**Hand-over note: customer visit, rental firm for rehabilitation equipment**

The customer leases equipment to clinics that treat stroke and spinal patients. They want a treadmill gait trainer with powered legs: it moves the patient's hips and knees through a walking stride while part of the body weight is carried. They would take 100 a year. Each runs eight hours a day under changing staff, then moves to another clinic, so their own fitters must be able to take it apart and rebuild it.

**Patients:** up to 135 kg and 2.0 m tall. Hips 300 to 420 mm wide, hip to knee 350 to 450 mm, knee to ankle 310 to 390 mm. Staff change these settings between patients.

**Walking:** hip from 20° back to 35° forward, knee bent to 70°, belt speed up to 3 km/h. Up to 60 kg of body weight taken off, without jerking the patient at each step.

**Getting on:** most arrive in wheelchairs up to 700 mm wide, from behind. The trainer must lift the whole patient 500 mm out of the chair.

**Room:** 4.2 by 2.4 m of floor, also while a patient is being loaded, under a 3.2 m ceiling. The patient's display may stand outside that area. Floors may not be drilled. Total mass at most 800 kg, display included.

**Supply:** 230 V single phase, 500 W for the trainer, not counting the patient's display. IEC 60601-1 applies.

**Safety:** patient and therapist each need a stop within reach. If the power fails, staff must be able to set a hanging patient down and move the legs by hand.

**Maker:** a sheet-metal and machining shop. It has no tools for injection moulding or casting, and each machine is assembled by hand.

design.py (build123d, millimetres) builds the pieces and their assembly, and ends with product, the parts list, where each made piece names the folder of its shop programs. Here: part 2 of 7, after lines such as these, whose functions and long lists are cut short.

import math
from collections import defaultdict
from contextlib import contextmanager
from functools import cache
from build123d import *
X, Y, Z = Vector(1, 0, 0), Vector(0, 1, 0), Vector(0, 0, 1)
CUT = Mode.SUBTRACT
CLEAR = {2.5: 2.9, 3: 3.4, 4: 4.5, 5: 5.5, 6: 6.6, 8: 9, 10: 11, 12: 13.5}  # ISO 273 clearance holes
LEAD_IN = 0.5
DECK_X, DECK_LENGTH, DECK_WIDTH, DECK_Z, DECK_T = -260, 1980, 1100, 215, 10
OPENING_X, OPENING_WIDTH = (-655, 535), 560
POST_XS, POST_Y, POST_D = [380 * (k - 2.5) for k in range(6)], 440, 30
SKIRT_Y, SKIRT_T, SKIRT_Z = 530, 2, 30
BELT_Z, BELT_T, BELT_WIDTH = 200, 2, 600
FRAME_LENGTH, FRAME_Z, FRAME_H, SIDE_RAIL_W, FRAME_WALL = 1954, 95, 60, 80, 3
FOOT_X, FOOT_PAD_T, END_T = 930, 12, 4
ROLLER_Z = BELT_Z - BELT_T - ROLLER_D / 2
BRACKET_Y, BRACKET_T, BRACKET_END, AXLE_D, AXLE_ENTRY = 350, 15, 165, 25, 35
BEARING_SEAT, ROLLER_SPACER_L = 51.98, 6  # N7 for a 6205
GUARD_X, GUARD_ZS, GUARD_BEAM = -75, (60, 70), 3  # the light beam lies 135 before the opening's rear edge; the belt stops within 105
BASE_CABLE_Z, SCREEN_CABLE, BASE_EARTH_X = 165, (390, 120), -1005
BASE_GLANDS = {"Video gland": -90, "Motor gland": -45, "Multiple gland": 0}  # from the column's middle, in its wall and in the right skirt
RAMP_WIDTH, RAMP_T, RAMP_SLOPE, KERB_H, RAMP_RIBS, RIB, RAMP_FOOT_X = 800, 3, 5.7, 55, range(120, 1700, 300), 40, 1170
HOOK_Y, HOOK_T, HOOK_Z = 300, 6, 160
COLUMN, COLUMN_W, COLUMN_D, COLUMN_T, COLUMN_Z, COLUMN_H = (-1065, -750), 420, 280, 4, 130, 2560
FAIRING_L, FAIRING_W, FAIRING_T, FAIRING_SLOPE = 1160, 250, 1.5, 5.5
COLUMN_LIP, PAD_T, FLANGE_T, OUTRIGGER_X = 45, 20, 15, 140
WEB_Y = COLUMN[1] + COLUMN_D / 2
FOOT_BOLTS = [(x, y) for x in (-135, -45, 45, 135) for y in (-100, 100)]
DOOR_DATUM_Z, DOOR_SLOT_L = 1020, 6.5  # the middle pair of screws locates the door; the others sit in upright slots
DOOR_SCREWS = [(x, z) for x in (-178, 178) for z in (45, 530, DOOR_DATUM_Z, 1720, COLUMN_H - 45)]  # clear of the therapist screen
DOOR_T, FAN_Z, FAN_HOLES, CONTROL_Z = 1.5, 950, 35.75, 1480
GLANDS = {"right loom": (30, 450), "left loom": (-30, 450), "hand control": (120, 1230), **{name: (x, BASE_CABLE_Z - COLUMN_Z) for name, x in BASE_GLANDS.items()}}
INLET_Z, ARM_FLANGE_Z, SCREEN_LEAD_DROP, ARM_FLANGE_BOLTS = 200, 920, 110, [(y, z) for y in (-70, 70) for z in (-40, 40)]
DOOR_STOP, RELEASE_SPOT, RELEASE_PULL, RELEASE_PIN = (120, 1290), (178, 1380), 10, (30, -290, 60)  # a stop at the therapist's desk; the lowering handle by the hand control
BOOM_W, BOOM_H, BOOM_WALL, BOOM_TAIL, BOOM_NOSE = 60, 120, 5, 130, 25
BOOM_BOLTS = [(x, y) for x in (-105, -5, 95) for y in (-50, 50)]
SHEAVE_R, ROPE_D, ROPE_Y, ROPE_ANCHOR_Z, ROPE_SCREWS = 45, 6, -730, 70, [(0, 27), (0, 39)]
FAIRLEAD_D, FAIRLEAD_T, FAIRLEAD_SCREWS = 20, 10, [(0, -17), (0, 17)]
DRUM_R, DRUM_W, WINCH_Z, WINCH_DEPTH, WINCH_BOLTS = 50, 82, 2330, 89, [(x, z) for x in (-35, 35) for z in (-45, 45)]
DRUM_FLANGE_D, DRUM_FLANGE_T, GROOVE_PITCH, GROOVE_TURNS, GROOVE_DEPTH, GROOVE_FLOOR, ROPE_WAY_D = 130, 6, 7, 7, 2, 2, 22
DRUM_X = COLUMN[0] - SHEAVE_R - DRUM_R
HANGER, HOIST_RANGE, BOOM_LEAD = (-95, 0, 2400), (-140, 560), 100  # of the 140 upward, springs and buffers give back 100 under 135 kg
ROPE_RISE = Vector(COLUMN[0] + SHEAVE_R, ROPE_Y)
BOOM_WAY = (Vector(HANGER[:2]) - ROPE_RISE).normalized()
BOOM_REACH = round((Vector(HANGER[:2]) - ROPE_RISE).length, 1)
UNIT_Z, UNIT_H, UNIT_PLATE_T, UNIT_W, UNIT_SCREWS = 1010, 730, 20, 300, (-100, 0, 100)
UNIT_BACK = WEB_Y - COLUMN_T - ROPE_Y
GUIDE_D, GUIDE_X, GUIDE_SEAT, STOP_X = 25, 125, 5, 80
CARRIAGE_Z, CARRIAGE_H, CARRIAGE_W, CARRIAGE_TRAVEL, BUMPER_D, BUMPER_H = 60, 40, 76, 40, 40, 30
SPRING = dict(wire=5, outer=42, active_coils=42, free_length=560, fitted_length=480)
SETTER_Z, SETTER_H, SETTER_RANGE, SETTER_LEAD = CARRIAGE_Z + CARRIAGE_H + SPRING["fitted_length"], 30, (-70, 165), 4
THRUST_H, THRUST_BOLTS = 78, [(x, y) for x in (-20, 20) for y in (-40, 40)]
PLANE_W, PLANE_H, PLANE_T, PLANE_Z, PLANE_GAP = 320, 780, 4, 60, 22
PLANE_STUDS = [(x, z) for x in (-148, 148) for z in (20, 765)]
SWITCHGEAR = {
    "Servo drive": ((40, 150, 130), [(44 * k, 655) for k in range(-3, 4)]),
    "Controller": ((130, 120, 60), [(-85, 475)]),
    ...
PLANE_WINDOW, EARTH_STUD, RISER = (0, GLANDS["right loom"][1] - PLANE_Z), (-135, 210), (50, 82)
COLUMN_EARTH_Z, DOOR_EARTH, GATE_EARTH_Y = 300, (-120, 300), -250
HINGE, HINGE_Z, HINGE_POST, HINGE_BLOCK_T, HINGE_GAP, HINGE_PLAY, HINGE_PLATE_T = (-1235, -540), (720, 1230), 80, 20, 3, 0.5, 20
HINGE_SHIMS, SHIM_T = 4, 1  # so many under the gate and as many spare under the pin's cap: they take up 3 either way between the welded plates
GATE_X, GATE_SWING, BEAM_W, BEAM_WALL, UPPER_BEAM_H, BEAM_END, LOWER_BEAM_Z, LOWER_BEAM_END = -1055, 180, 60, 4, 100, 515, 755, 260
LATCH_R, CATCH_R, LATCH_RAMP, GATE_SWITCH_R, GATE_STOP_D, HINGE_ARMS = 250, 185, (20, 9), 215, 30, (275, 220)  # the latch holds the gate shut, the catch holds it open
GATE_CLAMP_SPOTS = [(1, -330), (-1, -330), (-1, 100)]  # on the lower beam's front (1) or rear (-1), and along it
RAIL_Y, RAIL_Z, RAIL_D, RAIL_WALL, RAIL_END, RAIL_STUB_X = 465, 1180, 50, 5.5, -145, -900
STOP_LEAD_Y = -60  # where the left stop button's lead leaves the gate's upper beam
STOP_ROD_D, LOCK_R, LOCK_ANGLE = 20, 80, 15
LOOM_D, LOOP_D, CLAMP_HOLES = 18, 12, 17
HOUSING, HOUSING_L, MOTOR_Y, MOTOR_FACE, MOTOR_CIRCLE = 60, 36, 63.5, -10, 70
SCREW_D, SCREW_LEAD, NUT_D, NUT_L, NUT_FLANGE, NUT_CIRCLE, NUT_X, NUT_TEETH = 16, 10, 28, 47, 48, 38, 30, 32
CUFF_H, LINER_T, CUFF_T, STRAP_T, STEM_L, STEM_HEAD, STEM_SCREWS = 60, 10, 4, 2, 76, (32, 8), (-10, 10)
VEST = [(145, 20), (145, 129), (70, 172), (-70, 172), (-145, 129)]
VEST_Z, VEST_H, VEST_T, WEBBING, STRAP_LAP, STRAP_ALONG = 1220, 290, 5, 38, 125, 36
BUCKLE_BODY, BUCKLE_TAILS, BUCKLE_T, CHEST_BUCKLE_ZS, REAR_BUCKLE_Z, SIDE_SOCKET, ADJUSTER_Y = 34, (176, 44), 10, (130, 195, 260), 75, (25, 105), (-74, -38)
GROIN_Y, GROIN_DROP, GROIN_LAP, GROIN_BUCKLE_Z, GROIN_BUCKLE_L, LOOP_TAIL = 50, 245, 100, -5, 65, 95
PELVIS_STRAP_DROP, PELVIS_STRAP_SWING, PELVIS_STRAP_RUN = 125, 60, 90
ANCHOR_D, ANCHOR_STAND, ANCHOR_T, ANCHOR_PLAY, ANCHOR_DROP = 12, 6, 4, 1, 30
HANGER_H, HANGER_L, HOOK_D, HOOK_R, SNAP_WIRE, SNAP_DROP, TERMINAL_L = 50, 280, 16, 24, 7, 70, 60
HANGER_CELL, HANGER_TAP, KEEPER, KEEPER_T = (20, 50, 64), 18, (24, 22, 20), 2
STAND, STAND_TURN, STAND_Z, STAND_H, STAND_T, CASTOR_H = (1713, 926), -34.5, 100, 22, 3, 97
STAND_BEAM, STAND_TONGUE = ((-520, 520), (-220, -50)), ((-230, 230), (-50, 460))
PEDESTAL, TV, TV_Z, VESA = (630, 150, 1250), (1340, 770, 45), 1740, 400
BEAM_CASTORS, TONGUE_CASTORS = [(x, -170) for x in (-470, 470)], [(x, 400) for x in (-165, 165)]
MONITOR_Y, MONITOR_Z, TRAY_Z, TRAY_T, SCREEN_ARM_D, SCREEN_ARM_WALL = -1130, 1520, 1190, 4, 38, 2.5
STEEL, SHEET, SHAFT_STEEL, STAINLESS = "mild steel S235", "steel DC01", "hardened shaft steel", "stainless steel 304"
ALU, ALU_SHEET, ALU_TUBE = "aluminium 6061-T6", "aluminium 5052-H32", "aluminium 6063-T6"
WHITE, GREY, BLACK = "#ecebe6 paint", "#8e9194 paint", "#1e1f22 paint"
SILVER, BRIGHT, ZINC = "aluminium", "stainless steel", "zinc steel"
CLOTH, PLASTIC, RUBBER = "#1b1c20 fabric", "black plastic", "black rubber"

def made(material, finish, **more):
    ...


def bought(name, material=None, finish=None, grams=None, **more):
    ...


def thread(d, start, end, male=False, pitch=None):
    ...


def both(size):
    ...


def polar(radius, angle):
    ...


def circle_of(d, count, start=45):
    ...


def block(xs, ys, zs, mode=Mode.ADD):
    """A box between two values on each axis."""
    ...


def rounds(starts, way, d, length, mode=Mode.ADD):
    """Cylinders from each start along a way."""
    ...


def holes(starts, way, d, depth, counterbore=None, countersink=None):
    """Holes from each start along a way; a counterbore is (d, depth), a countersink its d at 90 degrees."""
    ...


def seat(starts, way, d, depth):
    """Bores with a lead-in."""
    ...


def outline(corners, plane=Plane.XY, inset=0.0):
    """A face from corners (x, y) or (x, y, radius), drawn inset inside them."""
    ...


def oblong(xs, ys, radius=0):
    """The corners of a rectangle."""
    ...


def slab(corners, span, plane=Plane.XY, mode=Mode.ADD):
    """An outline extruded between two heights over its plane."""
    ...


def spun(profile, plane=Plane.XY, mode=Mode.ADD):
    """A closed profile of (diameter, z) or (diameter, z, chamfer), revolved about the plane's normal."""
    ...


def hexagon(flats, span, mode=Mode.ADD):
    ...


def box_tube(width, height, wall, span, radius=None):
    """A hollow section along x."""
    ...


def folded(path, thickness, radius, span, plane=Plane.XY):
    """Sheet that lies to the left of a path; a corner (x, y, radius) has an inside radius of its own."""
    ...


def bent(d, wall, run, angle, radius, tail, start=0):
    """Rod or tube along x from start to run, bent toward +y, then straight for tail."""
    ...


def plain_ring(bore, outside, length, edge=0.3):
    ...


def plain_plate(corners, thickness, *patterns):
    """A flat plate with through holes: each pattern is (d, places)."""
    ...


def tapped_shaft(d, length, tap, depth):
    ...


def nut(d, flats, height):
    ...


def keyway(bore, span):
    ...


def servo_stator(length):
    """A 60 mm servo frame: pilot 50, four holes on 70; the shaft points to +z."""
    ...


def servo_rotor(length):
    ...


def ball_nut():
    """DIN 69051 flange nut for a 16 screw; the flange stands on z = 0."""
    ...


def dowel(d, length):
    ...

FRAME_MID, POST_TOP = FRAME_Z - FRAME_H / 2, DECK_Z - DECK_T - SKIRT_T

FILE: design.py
@bought("single-beam safety light barrier 24 V, type 2, 10 ms", "PBT-GF30", PLASTIC, 25)
def make_light_guard():
    with BuildPart() as part:
        slab(oblong(both(18), (GUARD_ZS[0] - 6, DECK_Z - DECK_T - FRAME_Z - 0.3), 2), (0, 12))
        rounds([(0, BELT_Z - FRAME_Z + GUARD_BEAM, 0)], -Z, 2.5, 1)
        holes([(0, z) for z in GUARD_ZS], Z, CLEAR[4], 12)
    return part.part


def end_plate():
    slab(oblong(both(2 * SKIRT_Y), (SKIRT_Z, DECK_Z - DECK_T), 2), (0, END_T))
    holes([(y, ROLLER_Z) for y in both(2 * BRACKET_Y + BRACKET_T)], Z, 10, END_T)  # a long key sets the belt's tracking


@made(STEEL, WHITE)
def make_front_plate():
    with BuildPart() as part:
        end_plate()
        holes([SCREEN_CABLE], Z, 16, END_T)  # the patient screen's cable
    return part.part


@made(STEEL, WHITE)
def make_rear_plate():
    with BuildPart() as part:
        end_plate()
        for y in both(2 * HOOK_Y):
            slab(oblong((y - HOOK_T / 2 - 1, y + HOOK_T / 2 + 1), (HOOK_Z, HOOK_Z + 34)), (0, END_T), mode=CUT)
    return part.part


def skirt():
    """The top flange lies on z = 0, the wall at +y."""
    reach = SKIRT_Y - POST_Y
    folded([(reach, SKIRT_Z - POST_TOP), (reach, SKIRT_T), (-25, SKIRT_T)], SKIRT_T, 2, both(FRAME_LENGTH), Plane.YZ)
    holes([(x, 0) for x in POST_XS], Z, CLEAR[10], SKIRT_T)


@made(SHEET, WHITE)
def make_left_skirt():
    with BuildPart() as part:
        skirt()
    return part.part


@made(SHEET, WHITE)
def make_right_skirt():
    with BuildPart() as part:
        skirt()
        for x in both(2 * OUTRIGGER_X):
            at = DECK_X - COLUMN[0] + x
            block((at - 38, min(at + 38, FRAME_LENGTH)), (0, 100), (-POST_TOP, FRAME_Z + 5 - POST_TOP), CUT)
        holes([(DECK_X - COLUMN[0] - x, 0, BASE_CABLE_Z - POST_TOP) for x in BASE_GLANDS.values()], Y, 25.5, 100)  # glands M25
        holes([(DECK_X - BASE_EARTH_X, 0, BASE_CABLE_Z - POST_TOP)], Y, CLEAR[4], 100)
    return part.part


@made(ALU_SHEET, WHITE)
def make_deck_plate():
    with BuildPart() as part:
        slab(oblong(both(DECK_LENGTH), both(DECK_WIDTH), 25), (0, DECK_T))
        slab(oblong([x - DECK_X for x in OPENING_X], both(OPENING_WIDTH), 6), (0, DECK_T), mode=CUT)
        holes([(x, y, DECK_T) for x in POST_XS for y in both(2 * POST_Y)], -Z, CLEAR[10], DECK_T, countersink=22.4)
    return part.part


RAMP_TOP = (DECK_X - DECK_LENGTH / 2 - 2, DECK_Z - 3)
RAMP_LENGTH = int((RAMP_TOP[1] - RAMP_T * math.cos(math.radians(RAMP_SLOPE))) / math.sin(math.radians(RAMP_SLOPE)))  # its toe lies on the floor


@made(STEEL, WHITE)
def make_ramp():  # x runs down the slope; both edges are folded up as kerbs
    half = RAMP_WIDTH / 2
    with BuildPart() as part:
        folded([(half, KERB_H), (half, 0), (-half, 0), (-half, KERB_H)], RAMP_T, RAMP_T, (0, RAMP_LENGTH), Plane.YZ)
        for end, inward in ((0, 1), (RAMP_LENGTH, -1)):
            slab([(end, KERB_H / 2), (end + inward * KERB_H, KERB_H), (end, KERB_H)], both(RAMP_WIDTH + 2 * RAMP_T), Plane.XZ, CUT)
    return part.part


@made(STEEL, WHITE)
def make_ramp_foot():  # from the floor, halfway down the ramp
    slope = math.radians(RAMP_SLOPE)
    under = lambda x: (x, RAMP_TOP[1] - RAMP_T / math.cos(slope) - (RAMP_FOOT_X - x) * math.tan(slope))
    return plain_plate([(-30, 0, 5), (30, 0, 5), under(60), under(-60)], HOOK_T)


@made(STEEL, WHITE)
def make_ramp_rib():
    with BuildPart() as part:
        box_tube(RIB, RIB, 2, both(RAMP_WIDTH - 30))
    return part.part


@made(STEEL, WHITE)
def make_ramp_hook():  # from the ramp's top edge
    under = lambda x: (x, x * math.tan(math.radians(RAMP_SLOPE)) - RAMP_T / math.cos(math.radians(RAMP_SLOPE)))
    wall, rest = DECK_X - FRAME_LENGTH / 2 - RAMP_TOP[0], HOOK_Z - RAMP_TOP[1]
    return plain_plate([under(-85), under(-8), (-4, rest + 20), (wall + 14, rest + 20, 4), (wall + 14, rest - 10, 3), (wall + 1, rest - 10), (wall + 1, rest),
                        (wall - END_T - 1, rest), (wall - END_T - 1, rest - 10), (-30, rest - 10, 10), (-85, -35, 5)], HOOK_T)


@made("rubber NBR", RUBBER)
def make_ramp_mat():
    return plain_plate(oblong((5, RAMP_LENGTH - 40), both(RAMP_WIDTH - 20), 15), 3)


# ---------------------------------------------------------------- screens


def stand_channel(across, along, plane, castors):
    folded([(across[1], -STAND_H), (across[1], 0), (across[0], 0), (across[0], -STAND_H)], STAND_T, STAND_T, along, plane)
    holes(castors, -Z, CLEAR[10], STAND_T)


@made(SHEET, BLACK)
def make_stand_beam():
    with BuildPart() as part:
        stand_channel(STAND_BEAM[1], STAND_BEAM[0], Plane.YZ, BEAM_CASTORS)
    return part.part


@made(SHEET, BLACK)
def make_stand_tongue():
    with BuildPart() as part:
        stand_channel(STAND_TONGUE[0], [-y for y in STAND_TONGUE[1]], Plane.XZ, TONGUE_CASTORS)
        holes([(0, PEDESTAL[1] / 2)], -Z, 12, STAND_T)
    return part.part


@made(SHEET, BLACK)
def make_pedestal():
    width, depth, height = PEDESTAL
    with BuildPart() as part:
        folded([(-width / 2, depth), (-width / 2, 0), (width / 2, 0), (width / 2, depth)], 1.5, 30, (0, height))
    return part.part


@made(STEEL, BLACK)
def make_pedestal_back():  # VESA 400
    width, _, height = PEDESTAL
    top, middle = TV_Z - STAND_Z + VESA / 2 + 30, TV_Z - STAND_Z
    return plain_plate([(-width / 2, 0), (width / 2, 0), (width / 2, height), (VESA / 2 + 30, top, 15), (-VESA / 2 - 30, top, 15), (-width / 2, height)], 3,
                       (CLEAR[8], [(x, middle + y) for x in both(VESA) for y in both(VESA)]))


@made(ALU, SILVER)
def make_screen_spacer():
    return plain_ring(CLEAR[8], 20, PEDESTAL[1] - TV[2])


@bought("swivel castor 75 with brake, bolt hole M10", STEEL, "#2b2b2d paint", 330, threads=[thread(10, (0, 0, 0), (0, 0, -16))])
def make_castor():
    axle = 37.5 - CASTOR_H
    with BuildPart() as part:
        rounds([(0, 0, -18)], Z, 46, 18)
        for y in (13, -16):
            slab([(-18, -17), (20, -17), (32, axle - 9, 6), (12, axle - 9, 6)], (y, y + 3), Plane.XZ)
        spun([(0, -14), (8, -14), (8, -12.5), (75, -12.5, 4), (75, 12.5, 4), (8, 12.5), (8, 14), (0, 14)], Plane((22, 0, axle), z_dir=Y))
        holes([(0, 0, 0)], -Z, 10, 16)
    return part.part


def screen_case(width, height, depth, vesa, tap):
    """Its back stands on z = 0."""
    with BuildPart() as part:
        slab(oblong(both(width), both(height), 4), (depth - 16, depth))
        slab(oblong(both(0.7 * width), both(0.7 * height), 20), (0, depth - 16))
        block(both(width - 20), both(height - 20), (depth - 2, depth), CUT)
        holes([(x, y) for x in both(vesa) for y in both(vesa)], Z, tap, 14)
    return part.part


TV_NAME, MONITOR_NAME = "LCD screen 60 inch, 230 V 120 W, VESA 400", "panel computer 23 inch, 24 V 45 W, VESA 100"


@bought(TV_NAME, "ABS", PLASTIC, 13000, threads=[thread(8, (x, y, 0), (x, y, 14)) for x in both(VESA) for y in both(VESA)])
def make_patient_screen():
    return screen_case(*TV, VESA, 8)


@bought(TV_NAME, "glass", "#2d4a5e plastic", 4000)
def make_patient_screen_panel():
    return plain_plate(oblong(both(TV[0] - 23), both(TV[1] - 23)), 1.5)


@bought(MONITOR_NAME, "ABS", PLASTIC, 4200, threads=[thread(4, (x, y, 0), (x, y, 14)) for x in both(100) for y in both(100)])
def make_therapist_screen():
    return screen_case(320, 540, 42, 100, 4)


@bought(MONITOR_NAME, "glass", "#4a6878 plastic", 800)
def make_therapist_screen_panel():
    return plain_plate(oblong(both(297), both(517)), 1.5)


SCREEN_ARM_R = 80
SCREEN_ARM = (COLUMN[1] + 60 - MONITOR_Y - SCREEN_ARM_R, 90, SCREEN_ARM_R, MONITOR_Z + 35 - COLUMN_Z - ARM_FLANGE_Z - SCREEN_ARM_R)


@made(STEEL, WHITE)
def make_screen_arm():
    with BuildPart() as part:
        bent(SCREEN_ARM_D, SCREEN_ARM_WALL, *SCREEN_ARM)
    return part.part


@made(STEEL, WHITE)
def make_screen_arm_flange():
    return plain_plate(oblong(both(170), both(110), 8), 6, (CLEAR[8], ARM_FLANGE_BOLTS))


@made(STEEL, WHITE)
def make_monitor_plate():  # VESA 100
    return plain_plate(oblong(both(120), both(120), 8), 6, (CLEAR[4], [(x, y) for x in both(100) for y in both(100)]))


@made(STEEL, WHITE)
def make_keyboard_tray():
    with BuildPart() as part:
        folded([(0, 60), (0, 0), (200, 0), (200, 26)], TRAY_T, TRAY_T, both(400), Plane.XZ)
    return part.part


@bought("USB keyboard with touch pad", "ABS", PLASTIC, 450)
def make_keyboard():
    with BuildPart() as part:
        slab(oblong(both(150), both(380), 6), (0, 16))
        with Locations((0, 0, 16)), GridLocations(24, 90, 5, 4):
            Box(19, 86, 6)
    return part.part


# ---------------------------------------------------------------- column and weight support

COLUMN_PLATE = oblong(both(COLUMN_W + 16), both(COLUMN_D + 16), 15)
COLUMN_TOP = COLUMN_Z + COLUMN_H + FLANGE_T
BOOM_Z = COLUMN_TOP + FLANGE_T + BOOM_H / 2
SHEAVE_W = BOOM_W - 2 * BOOM_WALL


@made(STEEL, WHITE)
def make_column_pad():
    return plain_plate(COLUMN_PLATE, PAD_T, (12, FOOT_BOLTS))


@made(STEEL, WHITE)
def make_column_foot():
    return plain_plate(COLUMN_PLATE, FLANGE_T, (CLEAR[12], FOOT_BOLTS))


@made(STEEL, WHITE)
def make_column_head():
    rise = ROPE_RISE - Vector(COLUMN)
    return plain_plate(COLUMN_PLATE, FLANGE_T, (16, [rise, rise + BOOM_WAY * BOOM_LEAD]), (12, [rise + BOOM_WAY * x + Z.cross(BOOM_WAY) * y for x, y in BOOM_BOLTS]))


@made("structural steel S355", WHITE)
def make_column():
    x, y = COLUMN_W / 2, COLUMN_D / 2
    with BuildPart() as part:
        folded([(x - COLUMN_LIP, -y), (x, -y), (x, y), (-x, y), (-x, -y), (COLUMN_LIP - x, -y)], COLUMN_T, 8, (0, COLUMN_H))
        holes([(a, -y, z) for a, z in DOOR_SCREWS], Y, 4, COLUMN_T)
        holes([(a, y, z) for a, z in GLANDS.values()], -Y, 25, COLUMN_T)
        holes([(a, y, PLANE_Z + z) for a, z in PLANE_STUDS], -Y, CLEAR[6], COLUMN_T)
        unit = [(a, y, UNIT_Z - COLUMN_Z + z) for a in UNIT_SCREWS for z in (-UNIT_PLATE_T / 2, UNIT_H + UNIT_PLATE_T / 2)]
        holes(unit + [(DRUM_X - COLUMN[0] + a, y, WINCH_Z - COLUMN_Z + z) for a, z in WINCH_BOLTS], -Y, CLEAR[8], COLUMN_T)
        holes([(-x, a, ARM_FLANGE_Z + z) for a, z in ARM_FLANGE_BOLTS], X, CLEAR[8], COLUMN_T)
        holes([(-x, 0, COLUMN_EARTH_Z)], X, CLEAR[4], COLUMN_T)
        holes([(RAIL_STUB_X - COLUMN[0], y, RAIL_Z - COLUMN_Z)], -Y, 12, COLUMN_T)  # the stop button's lead
        slab(oblong(both(28), (INLET_Z - 24, INLET_Z + 24), 2), (-x, COLUMN_T - x), Plane.YZ, CUT)
        holes([(-x, a, INLET_Z) for a in both(42)], X, 4, COLUMN_T)
        holes([(-x, 0, ARM_FLANGE_Z - SCREEN_LEAD_DROP)], X, 16, COLUMN_T)  # the therapist screen's cable
        holes([(RELEASE_SPOT[0], y, RELEASE_SPOT[1])], -Y, 16, COLUMN_T)
    return part.part


@made(SHEET, WHITE)
def make_column_fairing():  # x runs down its slope from the tip; the flanges stand on the column
    slope, half, tip = math.radians(FAIRING_SLOPE), FAIRING_W / 2, 150
    depth = FAIRING_L * math.tan(slope) + FAIRING_T
    with BuildPart() as part:
        folded([(half, -depth), (half, 0), (-half, 0), (-half, -depth)], FAIRING_T, FAIRING_T, (0, FAIRING_L), Plane.YZ)
        slab([(tip, -tip * math.tan(slope) - FAIRING_T), (FAIRING_L, -depth), (tip, -depth)], both(FAIRING_W), Plane.XZ, CUT)
        slab([(FAIRING_L, -8), (FAIRING_L, -depth), (FAIRING_L - (depth - 8) * math.tan(slope), -depth)], both(FAIRING_W), Plane.XZ, CUT)
        for y in (-half, half):
            block((0, tip), (y - 5, y + 5), (-depth, 0), CUT)  # too low to bend
    return part.part


@made(SHEET, WHITE)
def make_column_door():
    with BuildPart() as part:
        slab(oblong(both(COLUMN_W - 30), (10, COLUMN_H - 10), 10), (0, DOOR_T))
        holes([*[(x, y) for x, y in DOOR_SCREWS if y == DOOR_DATUM_Z], DOOR_EARTH], Z, CLEAR[4], DOOR_T)
        with BuildSketch():
            with Locations([(x, y) for x, y in DOOR_SCREWS if y != DOOR_DATUM_Z]):
                SlotOverall(DOOR_SLOT_L, CLEAR[4], rotation=90)
        extrude(amount=DOOR_T, mode=CUT)
        holes([DOOR_STOP], Z, 22.5, DOOR_T)
        holes([(x, FAN_Z + y) for x in both(2 * FAN_HOLES) for y in both(2 * FAN_HOLES)], Z, CLEAR[4], DOOR_T)
        for length, heights in ((200, range(100, 220, 15)), (56, range(FAN_Z - 25, FAN_Z + 26, 10))):
            for y in heights:
                slab(oblong(both(length), (y - 3, y + 3), 3), (0, DOOR_T), mode=CUT)
    return part.part


@bought("fan 80 x 80 x 25, 24 V 2 W", "PBT-GF30", PLASTIC, 80, threads=[thread(4, (x, y, 0), (x, y, 12)) for x in both(2 * FAN_HOLES) for y in both(2 * FAN_HOLES)])
def make_fan():
    with BuildPart() as part:
        slab(oblong(both(80), both(80), 4), (0, 25))
        holes([(0, 0, 0)], Z, 76, 25)
        rounds([(0, 0, 2)], Z, 32, 21)
        with Locations((0, 0, 22)), PolarLocations(26, 4, 45):
            Box(26, 5, 2)
        holes([(x, y) for x in both(2 * FAN_HOLES) for y in both(2 * FAN_HOLES)], Z, 4, 12)
    return part.part


@bought("IEC C14 inlet with two-pole switch and slow fuses 3.15 A, 250 V", "PA6 V0", PLASTIC, 45)
def make_mains_inlet():
    with BuildPart() as part:
        slab(oblong(both(52), both(56), 5), (0, 3))
        slab(oblong(both(27.4), both(47.4), 2), (-28, 0))
        block(both(22), (-20, -4), (-14, 3), CUT)
        block(both(18), (8, 20), (3, 7))
        holes([(x, 0) for x in both(42)], Z, CLEAR[4], 3)
    return part.part


@bought("IEC C13 plug with moulded cord grip, on a mains cord 3 x 1 mm2", "TPE", RUBBER, 40)
def make_cord_plug():
    with BuildPart() as part:
        slab(oblong(both(22.3), both(16.3), 1), (-17, 0))
        slab(oblong(both(26), both(20), 4), (0, 32))
        spun([(8.05, 32), (15, 32), (11, 58), (8.05, 58)])
    return part.part


@bought("spacer bolt M6 x 22, female at both ends", STEEL, ZINC, threads=[thread(6, (0, 0, 0), (0, 0, PLANE_GAP))])
def make_plane_post():
    return nut(6, 13, PLANE_GAP)


def gear_screws(name):
    (_, height, _), places = SWITCHGEAR[name]
    return [(x, z + side * (height / 2 + 7)) for x, z in places for side in (-1, 1)]


@made("galvanised steel DX51D", ZINC)
def make_back_plane():
    with BuildPart() as part:
        slab(oblong(both(PLANE_W), (0, PLANE_H), 5), (0, PLANE_T))
        slab(oblong((-48, 48), (PLANE_WINDOW[1] - 18, PLANE_WINDOW[1] + 10), 10), (0, PLANE_T), mode=CUT)
        holes(PLANE_STUDS, Z, CLEAR[6], PLANE_T)
        holes([EARTH_STUD, *[spot for name in SWITCHGEAR for spot in gear_screws(name)]], Z, 4, PLANE_T)
    return part.part


def switchgear(name):
    """A case with two lugs and a plug at each end of its front."""
    width, height, depth = SWITCHGEAR[name][0]
    with BuildPart() as part:
        slab(oblong(both(width), both(height), 2), (0, depth - 8))
        slab(oblong(both(min(width, 40) - 4), both(height + 26), 2), (0, 2))
        for y in (-height / 2 + 4, height / 2 - 20):
            block(both(width - 10), (y, y + 16), (depth - 8, depth))
        holes([(0, y) for y in both(height + 14)], Z, CLEAR[4], 2)
    return part.part


@bought("AC servo drive 230 V, 4.5 A rated and 13 A peak, separate 24 V logic supply, DC link terminals, 50 W resistor, EtherCAT, safe torque off, brake output", "PC-ABS V0", "#3a3d42 plastic", 800)
def make_servo_drive():
    return switchgear("Servo drive")


@bought("real-time motion controller 24 V 15 W, EtherCAT, CAN and video, with inputs, outputs and a load cell input", ALU, SILVER, 900)
def make_controller():
    return switchgear("Controller")


@bought("power supply 230 V to 24 V 10 A, IEC 60601", ALU, SILVER, 900)
def make_power_supply():
    return switchgear("Power supply")


@bought("two-channel safety relay 24 V, with instant outputs and outputs delayed 0.3 s", "PA6 V0", "#e8c020 plastic", 200)
def make_safety_relay():
    return switchgear("Safety relay")


@bought("contactor 9 A, coil 24 V", "PA6 V0", "#c8c8c4 plastic", 350)
def make_contactor():
    return switchgear("Contactor")


@bought("rectifier with power factor correction 0.98, 230 V to 360 V DC, 750 W and 1500 W peak", ALU, SILVER, 700)
def make_link_supply():
    return switchgear("Link supply")


@bought("terminal block, 24 ways with earth rail", "PA6 V0", "#8a8d90 plastic", 250)
def make_terminal_block():
    return switchgear("Terminal block")


@bought("brake resistor 50 ohm 100 W with thermal switch", ALU, SILVER, 250)
def make_brake_resistor():
    return switchgear("Brake resistor")


@bought("isolating transformer 230 V 630 VA with thermal cut-out, IEC 60601", STEEL, "#2a2c30 paint", 7000)
def make_transformer():
    return switchgear("Transformer")


@bought("mains filter 250 V 6 A, medical", STEEL, ZINC, 200)
def make_mains_filter():
    return switchgear("Mains filter")


@bought("earth lug M4 with toothed lock washer", "copper", "tin")
def make_earth_lug():
    with BuildPart() as part:
        slab(oblong(both(10), (-5, 16), 4), (0, 1.5))
        rounds([(0, 8, 2.5)], Y, 4.6, 10)
        holes([(0, 0)], Z, 4.3, 1.5)
    return part.part


@bought("push-in rubber grommet 7, for a hole of 12", "rubber EPDM", RUBBER)
def make_grommet():
    """Its groove, 4 wide, lies under z = 0."""
    with BuildPart() as part:
        spun([(7.2, 2.5), (17, 2.5, 1), (17, 0), (12, 0), (12, -4), (13.2, -4), (13.2, -5), (11, -8), (7.2, -8)])
    return part.part


@bought("hand control 24 V, up and down, with magnetic back", "ABS", "#d8d8d4 plastic", 150)
def make_hand_control():
    with BuildPart() as part:
        slab(oblong(both(52), both(140), 18), (0, 24))
        fillet(part.faces().sort_by(Axis.Z)[-1].edges(), 5)
        rounds([(0, y, 24) for y in (40, 10)], Z, 22, 2)
        holes([(0, 0, 0)], Z, 30.2, 4)
    return part.part


CONSOLE_STOP = "emergency stop for a panel hole of 22, mushroom head, pull to reset, two normally closed contacts 24 V"


@bought(CONSOLE_STOP, "PC", "#f0c818 plastic", 40, threads=[thread(22, (0, 0, 0), (0, 0, -14), True, 1)])
def make_console_stop():
    with BuildPart() as part:
        spun([(0, -26), (20, -26, 1), (20, -14), (22, -14), (22, 0), (60, 0), (60, 2), (30, 2), (30, 12), (16.3, 12), (16.3, -10), (0, -10)])
    return part.part


@bought(CONSOLE_STOP, "PC", "#c42a22 plastic", 20)
def make_console_button():
    with BuildPart() as part:
        spun([(0, -18), (16, -18), (16, 4), (38, 4), (40, 9), (34, 14), (18, 17), (0, 18)])
    return part.part


@bought("panel nut M22 x 1", "PA6", PLASTIC, 3, threads=[thread(22, (0, 0, 0), (0, 0, 6), pitch=1)])
def make_panel_nut():
    return nut(22, 27, 6)


RELEASE = "Bowden pull cable 6 x 1000 with red T-handle, panel sleeve M16 x 1.5"


@bought(RELEASE, "brass C360", "chrome", 45, threads=[thread(16, (0, 0, 0), (0, 0, -10), True, 1.5)])
def make_release_sleeve():
    with BuildPart() as part:
        spun([(0, -40), (10, -40, 1), (10, -10), (16, -10, 1), (16, 0), (0, 0)])
        hexagon(22, (0, 6))
        holes([(0, 0, 6)], -Z, 6.1, 46)
    return part.part


@bought(RELEASE, "PA6", "#c42a22 plastic", 35)
def make_release_handle():
    with BuildPart() as part:
        spun([(0, -28), (6, -28), (6, 6), (14, 6), (14, 36), (0, 36)])
        spun([(0, -40), (18, -40, 4), (18, 40, 4), (0, 40)], Plane((0, 0, 40), z_dir=X))
    return part.part


@bought("MAGNET 30x4")
def make_holding_magnet():
    with BuildPart() as part:
        rounds([(0, 0, 0)], Z, 30, 4)
    return part.part

def unit_plate(inner):
    """An end of the spring unit: the guide rods sit in the face at z = inner."""
    slab([(-UNIT_W / 2, -55, 10), (UNIT_W / 2, -55, 10), (UNIT_W / 2, UNIT_BACK), (-UNIT_W / 2, UNIT_BACK)], (0, UNIT_PLATE_T))
    way = Z if inner == 0 else -Z
    seat([(x, 0, inner) for x in both(2 * GUIDE_X)], way, GUIDE_D + 0.05, GUIDE_SEAT)
    holes([(x, 0) for x in both(2 * GUIDE_X)], Z, CLEAR[10], UNIT_PLATE_T)
    holes([(x, UNIT_BACK, UNIT_PLATE_T / 2) for x in UNIT_SCREWS], -Y, 8, 24)
    holes([RISER], Z, 24, UNIT_PLATE_T)  # cables


@made(ALU, SILVER)
def make_unit_foot():
    with BuildPart() as part:
        unit_plate(UNIT_PLATE_T)
        holes([(x, 0) for x in both(2 * STOP_X)], Z, CLEAR[10], UNIT_PLATE_T)
    return part.part


@made(ALU, SILVER)
def make_unit_head():
    with BuildPart() as part:
        unit_plate(0)
        holes([(0, 0)], Z, 24, UNIT_PLATE_T)
        holes([(x, 0) for x in both(2 * SHEAVE_R)], Z, ROPE_WAY_D, UNIT_PLATE_T)
        holes(THRUST_BOLTS, Z, 6, UNIT_PLATE_T)
    return part.part


@made(SHAFT_STEEL, "steel")
def make_spring_guide():
    return tapped_shaft(GUIDE_D, UNIT_H + 2 * GUIDE_SEAT, 10, 28)


@made("steel C45", ZINC)
def make_carriage_stop():
    top = CARRIAGE_Z + CARRIAGE_H + CARRIAGE_TRAVEL + BUMPER_H
    with BuildPart() as part:
        spun([(0, 26), (10, 26), (10, 0), (24, 0, LEAD_IN), (24, CARRIAGE_Z, LEAD_IN), (16, CARRIAGE_Z), (16, top, LEAD_IN), (8, top), (8, top - 22), (0, top - 22)])
    return part.part


@made("steel C45", ZINC)
def make_stop_washer():
    return plain_ring(CLEAR[8], BUMPER_D, 5)


@bought("cellular polyurethane buffer 40 x 30, push fit on a rod of 16, 40 J", "TPE", "#c8a860 rubber", 20)
def make_carriage_buffer():  # catches a stumble
    return plain_ring(15.6, BUMPER_D, BUMPER_H, 2)


def sliding_plate(height):
    slab(oblong(both(UNIT_W), both(CARRIAGE_W), 12), (0, height))
    seat([(x, 0, 0) for x in both(2 * GUIDE_X)], Z, 32, 30)


@made(ALU, SILVER)
def make_spring_carriage():
    with BuildPart() as part:
        sliding_plate(CARRIAGE_H)
        holes([(x, 0) for x in both(2 * GUIDE_X)], Z, 27, CARRIAGE_H)
        holes([(x, 0) for x in both(2 * STOP_X)], Z, 17, CARRIAGE_H)
        slab(oblong(both(112), both(SHEAVE_W), 9), (0, CARRIAGE_H), mode=CUT)
        holes([(0, -CARRIAGE_W / 2, CARRIAGE_H / 2)], Y, 12.2, CARRIAGE_W)
    return part.part


@made(ALU, SILVER)
def make_setting_plate():
    with BuildPart() as part:
        sliding_plate(SETTER_H)
        seat([(0, 0, SETTER_H)], -Z, NUT_D, SETTER_H)
        holes([(*spot, SETTER_H) for spot in circle_of(NUT_CIRCLE, 4)], -Z, 4, 14)
        holes([(x, 0) for x in both(2 * SHEAVE_R)], Z, ROPE_WAY_D, SETTER_H)
    return part.part


@made("spring steel", "blackened steel")
def make_support_spring():
    with BuildPart() as part:
        rounds([(0, 0, 0)], Z, SPRING["outer"], SPRING["fitted_length"])
        holes([(0, 0, 0)], Z, SPRING["outer"] - 2 * SPRING["wire"], SPRING["fitted_length"])
    return part.part


SETTING_SCREW = "ball screw 16 x 4 with flange nut, ends machined"
SETTING_TAIL = SETTER_Z + SETTER_H + 10 - NUT_L - SETTER_RANGE[1] - UNIT_H - UNIT_PLATE_T


@bought(SETTING_SCREW, "steel C45", "steel", threads=[thread(12, (0, 0, 19), (0, 0, 29), True, 1), thread(6, (0, 0, SETTING_TAIL), (0, 0, SETTING_TAIL + 16))])
def make_setting_screw():
    with BuildPart() as part:
        spun([(0, SETTING_TAIL + 16), (6, SETTING_TAIL + 16), (6, SETTING_TAIL), (SCREW_D, SETTING_TAIL, LEAD_IN), (SCREW_D, 0), (12, 0), (12, 29), (10, 29), (10, 46, LEAD_IN), (0, 46)])
    return part.part


@bought(SETTING_SCREW, "steel C45", "steel")
def make_setting_nut():
    return ball_nut()


@made(ALU, SILVER)
def make_thrust_housing():  # seats for two 7201 and a 60 mm servo
    with BuildPart() as part:
        slab(oblong(both(HOUSING), both(100), 6), (0, 12))
        slab(oblong(both(HOUSING), both(HOUSING), 4), (12, THRUST_H))
        seat([(0, 0, 0)], Z, 32, 20)
        holes([(0, 0, THRUST_H)], -Z, 26, THRUST_H, (38, THRUST_H - 24))
        seat([(0, 0, THRUST_H)], -Z, 50, 4)
        holes([(*spot, THRUST_H) for spot in circle_of(MOTOR_CIRCLE, 4)], -Z, 5, 14)
        holes([(0, -HOUSING / 2, 47)], Y, 24, HOUSING / 2)  # reaches the coupling's screws
        holes(THRUST_BOLTS, Z, CLEAR[6], 12)
    return part.part


@bought("jaw coupling 25 x 30, bores 10 and 11 with keyway", ALU, SILVER, 35, threads=[thread(4, (0, -5.5, z), (0, -12.5, z)) for z in (7, 23)])
def make_coupling():
    with BuildPart() as part:
        spun([(10, 0), (25, 0, LEAD_IN), (25, 30, LEAD_IN), (11, 30), (11, 15), (10, 15)])
        holes([(0, 0, z) for z in (7, 23)], -Y, 4, 13)
        keyway(11, (15, 30))
    return part.part


SETTING_MOTOR = "AC servo motor 230 V 400 W, 1.27 N m, 3000 rpm, with encoder and 24 V brake"


@bought(SETTING_MOTOR, ALU, BLACK, 1350)
def make_setting_motor():
    return servo_stator(150)


@bought(SETTING_MOTOR, "steel C45", "steel", 350)
def make_setting_rotor():
    return servo_rotor(150)


SHEAVE = "wire rope sheave 100 for rope 6, on ball bearings"


@bought(SHEAVE, "PA6", "#e4dcc0 plastic", 220)
def make_sheave():
    groove = 2 * SHEAVE_R - ROPE_D - 0.4
    with BuildPart() as part:
        spun([(20.1, -10), (100, -10), (100, -7), (groove + 6, -4), (groove, -2), (groove, 2), (groove + 6, 4), (100, 7), (100, 10), (20.1, 10)])
    return part.part


@bought(SHEAVE, "steel C45", ZINC, 90)
def make_sheave_hub():
    with BuildPart() as part:
        end = SHEAVE_W / 2
        spun([(12.2, -end), (24, -end), (24, -10.1), (20, -10.1), (20, 10.1), (24, 10.1), (24, end), (12.2, end)])
    return part.part


# The gears run back under 30 kg or more once the brake is released; the centrifugal brake then holds the rope to 50 mm/s.
WINCH = "bevel and spur gear servo motor 230 V 200 W, 200:1, with encoder, 24 V spring brake with release pin, centrifugal brake at 1900 rpm and two limit switches"


@bought(WINCH, "aluminium A380", GREY, 7800, threads=[thread(8, (x, y, 0), (x, y, 16)) for x, y in WINCH_BOLTS])
def make_winch():
    with BuildPart() as part:
        slab(oblong((-60, 92), both(124), 20), (0, WINCH_DEPTH - 4))
        block((10, 90), (-140, -62), (3, 83))
        slab(oblong((20, 80), (13, 73), 8), (140, 290), Plane.XZ)
        holes([RELEASE_PIN], Y, 8.1, 25)
        holes(WINCH_BOLTS, Z, 8, 16)
        holes([(0, 0, WINCH_DEPTH)], -Z, 30.2, 70)
    return part.part


@bought(WINCH, "steel C45", "steel", threads=[thread(8, (0, 0, WINCH_DEPTH + DRUM_W - 1), (0, 0, WINCH_DEPTH + DRUM_W - 21))])
def make_winch_shaft():
    end = WINCH_DEPTH + DRUM_W - 1
    with BuildPart() as part:
        spun([(0, 19.2), (30, 19.2), (30, WINCH_DEPTH), (24.98, WINCH_DEPTH), (24.98, end, 1), (8, end), (8, end - 20), (0, end - 20)])
        block((10, 15.5), both(7.96), (WINCH_DEPTH + 5, end - 5))  # DIN 6885 key 8 x 7
    return part.part


@bought(WINCH, "steel C45", "steel")
def make_winch_release():
    return dowel(8, 45)


DRUM_ROOT, DRUM_RELIEF = 2 * DRUM_R - ROPE_D - 0.4, 2 * DRUM_R - ROPE_D - 1
DRUM_CREST, GROOVE_Z = DRUM_ROOT + 2 * GROOVE_DEPTH, [(DRUM_W + side * GROOVE_TURNS * GROOVE_PITCH) / 2 for side in (-1, 1)]


def drum_blank():
    """Flanges, barrel, and a relief at each end of the groove."""
    near = [(25, 0, LEAD_IN), (DRUM_FLANGE_D, 0, LEAD_IN), (DRUM_FLANGE_D, DRUM_FLANGE_T), (DRUM_RELIEF, DRUM_FLANGE_T), (DRUM_RELIEF, GROOVE_Z[0]), (DRUM_CREST, GROOVE_Z[0])]
    with BuildPart() as part:
        spun(near + [(d, DRUM_W - z, *edge) for d, z, *edge in near[::-1]])
    return part.part


# One layer of rope: 4.5 dead turns from the anchor, and 2.2 live ones that leave within 9 of the sheaves' plane.
@made("steel C45", ZINC)
def make_drum():  # the rope's plain end is reeved last; the dead turns and two set screws hold it
    floor, flank = DRUM_ROOT / 2, GROOVE_DEPTH + 0.2
    section = [(floor, -GROOVE_FLOOR / 2), (floor + flank, -GROOVE_FLOOR / 2 - flank), (floor + flank, GROOVE_FLOOR / 2 + flank), (floor, GROOVE_FLOOR / 2)]
    with BuildPart() as turn:  # a right-hand groove with flanks at 90 degrees
        sweep(outline(section, Plane.XZ), Edge.make_helix(GROOVE_PITCH, GROOVE_PITCH, floor), is_frenet=True)
    with BuildPart() as part:
        add(drum_blank())
        for k in range(-1, GROOVE_TURNS + 1):
            with Locations((0, 0, GROOVE_Z[0] + k * GROOVE_PITCH)):
                add(turn.part, mode=CUT)
        block((0, 15.8), both(8), (0, DRUM_W), CUT)
        holes([(0, floor, ROPE_ANCHOR_Z)], -Y, ROPE_D + 0.6, 29)
        holes([(*spot, DRUM_W) for spot in ROPE_SCREWS], -Z, 6, DRUM_W - ROPE_ANCHOR_Z)
    return part.part


@made(STEEL, WHITE)
def make_boom_flange():
    return plain_plate(oblong(both(2 * BOOM_TAIL), both(138), 18), FLANGE_T, (20, [(0, 0), (BOOM_LEAD, 0)]), (CLEAR[12], BOOM_BOLTS))


@made("structural steel S355", WHITE)
def make_boom():
    with BuildPart() as part:
        box_tube(BOOM_W, BOOM_H, BOOM_WALL, (-BOOM_TAIL + 12, BOOM_REACH + BOOM_NOSE))
        holes([(x, 0, -BOOM_H / 2) for x in (0, BOOM_LEAD, BOOM_REACH - BOOM_LEAD)], Z, 12, BOOM_WALL)  # rope and load cell lead
        holes([(BOOM_REACH, 0, -BOOM_H / 2)], Z, FAIRLEAD_D, BOOM_WALL)
        holes([(BOOM_REACH + x, y, -BOOM_H / 2) for x, y in FAIRLEAD_SCREWS], Z, 4, BOOM_WALL)
        holes([(x, -BOOM_W / 2, 0) for x in (SHEAVE_R, BOOM_REACH - SHEAVE_R)], Y, 12.2, BOOM_W)
    return part.part


@made("acetal (POM)", "white plastic")
def make_fairlead():  # its flared mouth keeps the swaying rope off the boom
    throat, mouth, spigot, flange = 10, 18, FAIRLEAD_D - 0.2, 48
    with BuildPart() as part:
        spun([(throat, -BOOM_WALL), (spigot, -BOOM_WALL, LEAD_IN), (spigot, 0), (flange, 0), (flange, FAIRLEAD_T, 1), (throat, FAIRLEAD_T, (mouth - throat) / 2)])
        holes(FAIRLEAD_SCREWS, Z, CLEAR[4], FAIRLEAD_T)
    return part.part


PLUG_RIBS, RIB_T, RIB_BITE = (-11, -7.5, -4), 1, 0.4


def tube_plug(width, height, wall):
    """Its thin ribs are larger than the tube's bore, and bend as they go in."""
    bore = lambda more: oblong(both(width - 2 * (wall - more)), both(height - 2 * (wall - more)), max(wall + more, 1))
    with BuildPart() as part:
        slab(oblong(both(width), both(height), 2 * wall), (0, 4))
        slab(bore(-1.5), (-12, 0))
        for z in PLUG_RIBS:
            slab(bore(RIB_BITE), (z, z + RIB_T))
        slab(bore(-3), (-12, 0), mode=CUT)
    return part.part


def ribbed_plug(size, finish="white plastic"):
    return bought(f"ribbed tube plug {size}", "TPE", finish)


@ribbed_plug("120 x 60 x 5")
def make_boom_plug():
    return tube_plug(BOOM_W, BOOM_H, BOOM_WALL)


@ribbed_plug("100 x 60 x 4")
def make_beam_plug():
    return tube_plug(BEAM_W, UPPER_BEAM_H, BEAM_WALL)


@ribbed_plug("60 x 60 x 4")
def make_square_plug():
    return tube_plug(BEAM_W, BEAM_W, BEAM_WALL)


@ribbed_plug("50 x 30 x 3", PLASTIC)
def make_hanger_plug():
    return tube_plug(30, HANGER_H, 3)


# ---------------------------------------------------------------- hanger and harness

STRAP_WAY = (Vector(VEST[1]) - Vector(VEST[2])).normalized()
STRAP_OUT = Vector(-STRAP_WAY.Y, STRAP_WAY.X)
STRAP_AT = Vector(VEST[2]) + STRAP_WAY * STRAP_ALONG
HOOK_GAP = SNAP_WIRE / 2 + STRAP_T
HOOK_AT, HOOK_BEND, HOOK_END = [STRAP_AT + STRAP_OUT * (HOOK_GAP + more) for more in (0, -45, 8)]
HOOK_HEIGHT = HANGER[2] - (HANGER_H + HOOK_D) / 2
HANGER_ARM = [Vector(side * spot.X, spot.Y) for side in (-1, 1) for spot in (HOOK_BEND, HOOK_END)[::side]]
HANGER_ENDS = [Plane(HANGER_ARM[end], z_dir=HANGER_ARM[end] - HANGER_ARM[bend]) for end, bend in ((0, 1), (3, 2))]
BUCKLES = [Plane((VEST[0][0], 0, z), x_dir=Y, z_dir=X) for z in CHEST_BUCKLE_ZS] + [
    Plane((-STRAP_AT.X, side * STRAP_AT.Y, REAR_BUCKLE_Z), x_dir=Z, z_dir=(-STRAP_OUT.X, side * STRAP_OUT.Y, 0)) for side in (-1, 1)]
GROIN_TABS = [Plane((VEST[0][0] + HOOK_GAP, y, GROIN_BUCKLE_Z), x_dir=X, z_dir=Y) for y in both(2 * GROIN_Y)]
SIDE_TABS = [Plane((SIDE_SOCKET[0], side * (VEST[2][1] + HOOK_GAP), SIDE_SOCKET[1]), x_dir=side * Y, z_dir=-side * X) for side in (-1, 1)]
PELVIS_STRAP_END = Pos(-HOOK_GAP, -PELVIS_STRAP_DROP) * Rot(0, 0, PELVIS_STRAP_SWING) * Pos(HOOK_GAP, -PELVIS_STRAP_RUN)


@made(STEEL, BLACK)
def make_hanger_bar():
    with BuildPart() as part:
        box_tube(30, HANGER_H, 3, both(HANGER_L))
        holes([(0, 0, -HANGER_H / 2)], Z, 18, HANGER_H)
    return part.part


@made(STEEL, BLACK)
def make_hanger_boss():
    return plain_ring(CLEAR[12], 17.9, HANGER_H)


@made("structural steel S355", BLACK)
def make_hanger_arm():
    with BuildPart() as part:
        with BuildLine() as path:
            FilletPolyline(HANGER_ARM, radius=HOOK_R)
        sweep(Face(Wire.make_circle(HOOK_D / 2, HANGER_ENDS[0])), path.wire())
        for end in HANGER_ENDS:
            holes([end.origin], -end.z_dir, 8, 22)
    return part.part


@made(STAINLESS, BRIGHT)
def make_hook_keeper():  # reaches over the snap hook and down to the arm, with which it forms a closed eye
    width, height, reach = KEEPER
    with BuildPart() as part:
        folded([(-width / 2, 0), (height, 0), (height, -reach), (HOOK_D / 2 + 1, -reach)], KEEPER_T, KEEPER_T, both(width), Plane.YZ)
        holes([(0, 0)], Z, CLEAR[8], KEEPER_T)
    return part.part


def s_beam(depth, width, length, tap, tapped):
    with BuildPart() as part:
        block(both(depth), both(width), (0, length))
        block(both(depth), (-width / 2, width / 2 - 7), (tapped, tapped + 2), CUT)
        block(both(depth), (7 - width / 2, width / 2), (length - tapped - 2, length - tapped), CUT)
        holes([(-depth / 2, 0, length / 2)], X, 8, depth)
        holes([(0, 0, z) for z in (0, length - tapped)], Z, tap, tapped)
    return part.part


@bought("S-beam load cell 10 kN, breaking load 30 kN, M12, 350 ohm bridge", "alloy steel 42CrMo4", "chrome", 420,
        threads=[thread(12, (0, 0, z), (0, 0, z + HANGER_TAP)) for z in (0, HANGER_CELL[2] - HANGER_TAP)])
def make_hanger_cell():  # 7.5 times the heaviest patient
    return s_beam(*HANGER_CELL, 12, HANGER_TAP)


@bought("screw-gate snap hook, wire 7, for webbing 40, 12 kN", STAINLESS, BRIGHT, 70)
def make_snap_hook():
    """It hangs on a rod that lies along z."""
    radius, lean = (HOOK_D + SNAP_WIRE + 1) / 2, math.radians(17)
    apex = radius / math.sin(lean) - 0.5
    half = (apex + SNAP_DROP) * math.tan(lean)
    with BuildPart() as part:
        path = outline([(-half, -SNAP_DROP, 8), (half, -SNAP_DROP, 8), (0, apex, radius)]).outer_wire()
        sweep(Face(Wire.make_circle(SNAP_WIRE / 2, Plane(path @ 0, z_dir=path % 0))), path)
        rounds([((apex + 14) * math.tan(lean), -14, 0)], Vector(math.sin(lean), -math.cos(lean)), 11, 22)
    return part.part


@bought("swaged stud M12 on wire rope 6, 20 kN, proof-loaded", STAINLESS, BRIGHT, 65, threads=[thread(12, (0, 0, 10), (0, 0, -16), True)])
def make_rope_terminal():
    with BuildPart() as part:
        spun([(0, -16), (12, -16, 1), (12, 10), (12.5, 12), (12.5, TERMINAL_L, 2), (ROPE_D + 0.1, TERMINAL_L), (ROPE_D + 0.1, 18), (0, 18)])
    return part.part


def webbing_loop(tail):
    """From a strap's tail round a bar on the origin; the strap goes on toward -y, and the tail lies on it from 32 on."""
    lap = 2 * STRAP_T + 0.2 - HOOK_GAP
    return [(lap, -tail), (lap, -32), (HOOK_GAP, -6), (HOOK_GAP, HOOK_GAP), (-HOOK_GAP, HOOK_GAP)]


def webbing(path):
    with BuildPart() as part:
        folded(path, STRAP_T, SNAP_WIRE / 2, both(WEBBING))
    return part.part


@made("fabric", CLOTH)
def make_suspension_strap():  # the tail is drawn through the adjuster to shorten it
    return webbing([*webbing_loop(130), (-HOOK_GAP, VEST_Z + VEST_H - STRAP_LAP - HOOK_HEIGHT + SNAP_DROP)])


@bought("steel cam buckle for webbing 38, 10 kN, a clip that clamps both layers", STEEL, BLACK, 70)
def make_strap_adjuster():
    layers = (-HOOK_GAP, 2 * STRAP_T + 0.2 - HOOK_GAP)
    with BuildPart() as part:
        slab(oblong((layers[0] - 3, layers[1] + 6), ADJUSTER_Y, 3), both(WEBBING + 8))
        block((layers[1] + 5, layers[1] + 9), (ADJUSTER_Y[0] - 8, ADJUSTER_Y[0] + 22), both(WEBBING - 8))
        block(layers, ADJUSTER_Y, both(WEBBING + 0.4), CUT)
    return part.part


@made("fabric", CLOTH)
def make_vest():
    with BuildPart() as part:
        folded(VEST + [(x, -y) for x, y in VEST[::-1]], VEST_T, 40, (0, VEST_H))
    return part.part


VEST_BUCKLE = "adjustable side-release buckle 50 with webbing tails"


@bought(VEST_BUCKLE, "acetal (POM)", PLASTIC, 28)
def make_buckle():  # three shut the vest and two cinch its back
    edge = [(-BUCKLE_BODY, -29, 5), (-6, -29), (4, -23), (16, -29), (BUCKLE_BODY, -29, 5)]
    with BuildPart() as part:
        slab(edge + [(x, -y, *radius) for x, y, *radius in edge[::-1]], (STRAP_T, 13))
    return part.part


@bought(VEST_BUCKLE, "fabric", CLOTH, 12)
def make_buckle_webbing():
    return plain_plate(oblong(*map(both, BUCKLE_TAILS), 2), STRAP_T)


@made("fabric", CLOTH)
def make_buckle_tab():  # both legs are box-stitched and bar-tacked to the vest over 63
    return webbing([*webbing_loop(LOOP_TAIL), (-HOOK_GAP, -LOOP_TAIL)])


def buckle_frame(edge, bars):
    """Half of its outline along y, and the round bars that webbing is looped on."""
    with BuildPart() as part:
        slab(edge + [(y, -z, *radius) for y, z, *radius in edge[::-1]], both(BUCKLE_T), Plane.YZ)
        for y in bars:
            block(both(BUCKLE_T), (y - 8, y + 8), both(WEBBING + 1), CUT)
            rounds([(0, y, -(WEBBING + 1) / 2)], Z, SNAP_WIRE, WEBBING + 1)
    return part.part


@bought("quick-release harness buckle for webbing 38, forged, 9 kN", "aluminium 7075-T6", BLACK, 70)
def make_groin_buckle():
    middle = GROIN_BUCKLE_L / 2
    return buckle_frame([(-6, -26, 4), (middle - 10, -26), (middle, -21), (middle + 10, -26), (GROIN_BUCKLE_L + 6, -26, 4)], (0, GROIN_BUCKLE_L))


@made("fabric", CLOTH)
def make_groin_strap():  # box-stitched to the vest's back; its front end is looped through the buckle and held by an adjuster
    rear, bar = VEST_T + STRAP_T - 2 * VEST[0][0] - HOOK_GAP, GROIN_BUCKLE_Z - GROIN_BUCKLE_L
    return webbing([*webbing_loop(LOOP_TAIL), (-HOOK_GAP, -GROIN_DROP - bar, 70), (rear, -GROIN_DROP - bar, 120), (rear, GROIN_LAP - bar)])


@bought("side-release clip for webbing 38, socket, 2.5 kN", "PA6-GF30", PLASTIC, 20)
def make_buckle_socket():  # on the vest's side, for the pelvis strap
    with BuildPart() as part:
        add(buckle_frame([(-6, -27, 4), (22, -27), (32, -21), (44, -27), (60, -27, 4)], [0]))
        block(both(BUCKLE_T - 3.6), (24, 60), both(39), CUT)
    return part.part


@bought("side-release clip for webbing 38, tongue with ladder lock, 2.5 kN", "PA6-GF30", PLASTIC, 15)
def make_buckle_tongue():
    with BuildPart() as part:
        add(buckle_frame([(-6, -27, 4), (16, -27, 3)], [0]))
        block(both(BUCKLE_T - 4), (16, 46), both(8))
        for side in (-1, 1):
            slab([(16, 14 * side), (50, 14 * side, 2), (36, 23 * side), (36, 19 * side), (16, 19 * side)], both(BUCKLE_T - 4), Plane.YZ)
    return part.part


@made("fabric", CLOTH)
def make_pelvis_strap():
    far = [tuple((PELVIS_STRAP_END * Pos(x, -y)).position)[:2] for x, y in webbing_loop(70)[::-1]]
    return webbing([*webbing_loop(LOOP_TAIL), (-HOOK_GAP, -PELVIS_STRAP_DROP, 30), *far])


@made(STAINLESS, BRIGHT)
def make_strap_anchor():
    top, half = 2.85 - ANCHOR_DROP, WEBBING / 2 + 7
    with BuildPart() as part:
        slab([(-half, top - 5.5, 3), (half, top - 5.5, 3), (half, -14, 8), (8, 13, 12), (-8, 13, 12), (-half, -14, 8)], (0, ANCHOR_T))
        slab(oblong(both(WEBBING + 2), (top, top + 6), 1), (0, ANCHOR_T), mode=CUT)
        holes([(0, 0)], Z, ANCHOR_D + 2 * ANCHOR_PLAY, ANCHOR_T)
    return part.part


@made(STAINLESS, BRIGHT)
def make_anchor_bush():  # reaches through the shell, so that its M8 screw is tightened metal on metal
    top = ANCHOR_STAND + ANCHOR_T + ANCHOR_PLAY
    with BuildPart() as part:
        spun([(8.2, 0), (20, 0, LEAD_IN), (20, ANCHOR_STAND, LEAD_IN), (ANCHOR_D, ANCHOR_STAND), (ANCHOR_D, top, 0.3), (8.2, top)])
    return part.part


@bought("large washer ISO 7093, M8", STAINLESS, BRIGHT)
def make_anchor_washer():
    return plain_ring(8.4, 24, 2)


# ---------------------------------------------------------------- gate and handrails

BEAM_START, WEB_GAP = HINGE[1] + BEAM_W / 2, WEB_Y - HINGE[1]
UPPER_BEAM_Z = HINGE_Z[1] - UPPER_BEAM_H / 2
SHIM_PACK = HINGE_SHIMS * SHIM_T
HINGE_ENDS = (HINGE_Z[0] - HINGE_BLOCK_T - HINGE_GAP - SHIM_PACK - HINGE_PLATE_T, HINGE_Z[1] + HINGE_BLOCK_T + HINGE_GAP + HINGE_PLAY + HINGE_PLATE_T)
HINGE_PIN_L = HINGE_ENDS[1] - HINGE_ENDS[0] + SHIM_PACK
RAIL_STUB_Z, RAIL_STUB_L = HINGE_ENDS[1] - HINGE_PLATE_T - BOOM_H / 2, 45 - RAIL_Y - WEB_Y
LOCK_AT = polar(LOCK_R, LOCK_ANGLE)


@made(STEEL, WHITE)
def make_upper_hinge_plate():  # it also braces the right handrail's stub, and reaches back for the open gate's catch
    front, rear = RAIL_STUB_X + BOOM_W / 2 - HINGE[0], -CATCH_R - 28
    corners = [(-45, WEB_GAP, 10), (front, WEB_GAP), (front, 45, 10), (rear, 45, 35), (rear, -30, 35), (-45, -30, 8)]
    return plain_plate(corners, HINGE_PLATE_T, (AXLE_D, [(0, 0)]), (20, [(LATCH_R, 0), (-CATCH_R, 0)]), (12, [(GATE_SWITCH_R, 0)]))


@made(STEEL, WHITE)
def make_lower_hinge_plate():
    return plain_plate([(-118, WEB_GAP, 10), (220, WEB_GAP), (220, -20, 20), (45, 45, 40), (-45, 45, 40), (-118, -20, 20)], HINGE_PLATE_T, (AXLE_D, [(0, 0)]))


@made(STEEL, WHITE)
def make_rail_stub():
    with BuildPart() as part:
        box_tube(BOOM_W, BOOM_H, BOOM_WALL, (0, RAIL_STUB_L))
        holes([(-RAIL_Y - WEB_Y, -BOOM_W / 2, RAIL_Z - RAIL_STUB_Z)], Y, RAIL_D + 0.2, BOOM_W)
    return part.part


@made(STEEL, WHITE)
def make_gate_stop():
    with BuildPart() as part:
        rounds([(0, 0, 0)], Z, GATE_STOP_D, LOWER_BEAM_Z - HINGE_ENDS[0] - HINGE_PLATE_T)
    return part.part


@made(STEEL, WHITE)
def make_hinge_post():
    with BuildPart() as part:
        box_tube(HINGE_POST, HINGE_POST, 4, (0, HINGE_Z[1] - HINGE_Z[0]))
    return part.part


@made(STEEL, WHITE)
def make_hinge_block():  # seat for a 6205; the small bore centres the sleeve
    with BuildPart() as part:
        slab(oblong(both(HINGE_POST), both(HINGE_POST), 8), (0, HINGE_BLOCK_T))
        seat([(0, 0, HINGE_BLOCK_T)], -Z, BEARING_SEAT, 15)
        holes([(0, 0, HINGE_BLOCK_T)], -Z, 32.5, HINGE_BLOCK_T, (44, 16.5))
    return part.part


@made("steel C45", ZINC)
def make_hinge_washer():
    return plain_ring(AXLE_D + 0.3, 33, HINGE_GAP)


@bought("shim ring DIN 988, 25 x 35 x 1", STEEL, "steel")
def make_hinge_shim():  # the gate is packed up to just under the upper plate, which sets the latch and the switch
    return plain_ring(AXLE_D + 0.1, 35, SHIM_T, 0.05)


@made(STEEL, ZINC)
def make_hinge_sleeve():  # between the bearings' inner rings
    half = (HINGE_Z[1] - HINGE_Z[0]) / 2 + HINGE_BLOCK_T - 15
    with BuildPart() as part:
        rounds([(0, 0, -half)], Z, 32, 2 * half)
        holes([(0, 0, -half)], Z, 26, 2 * half)
    return part.part


@made(SHAFT_STEEL, "steel")
def make_hinge_pin():
    return tapped_shaft(AXLE_D, HINGE_PIN_L, 8, 24)


@made(STAINLESS, BRIGHT)
def make_pin_cap():
    with BuildPart() as part:
        spun([(CLEAR[8], 0), (42, 0), (42, 4, 1), (CLEAR[8], 4)])
    return part.part


@made(STEEL, WHITE)
def make_upper_hinge_arm():
    with BuildPart() as part:
        box_tube(BEAM_W, UPPER_BEAM_H, BEAM_WALL, (HINGE_POST / 2, HINGE_ARMS[0]))
    return part.part


@made(STEEL, WHITE)
def make_lower_hinge_arm():
    with BuildPart() as part:
        box_tube(BEAM_W, BEAM_W, BEAM_WALL, (HINGE_POST / 2, HINGE_ARMS[1]))
    return part.part


@made("structural steel S355", WHITE)
def make_upper_beam():
    with BuildPart() as part:
        box_tube(BEAM_W, UPPER_BEAM_H, BEAM_WALL, (BEAM_START, BEAM_END))
        holes([(RAIL_Y, -BEAM_W / 2, RAIL_Z - UPPER_BEAM_Z)], Y, RAIL_D + 0.2, BEAM_W)
        holes([(STOP_LEAD_Y, 0, -UPPER_BEAM_H / 2)], Z, 12, BEAM_WALL)  # the stop button's lead
    return part.part


@made(STEEL, WHITE)
def make_lower_beam():
    with BuildPart() as part:
        box_tube(BEAM_W, BEAM_W, BEAM_WALL, (BEAM_START, LOWER_BEAM_END))
        for face, y in GATE_CLAMP_SPOTS:
            holes([(y, -face * BEAM_W / 2, z) for z in both(2 * CLAMP_HOLES)], face * Y, 4, BEAM_WALL)
        holes([(GATE_EARTH_Y, 0, BEAM_W / 2)], -Z, 4, BEAM_WALL)
    return part.part
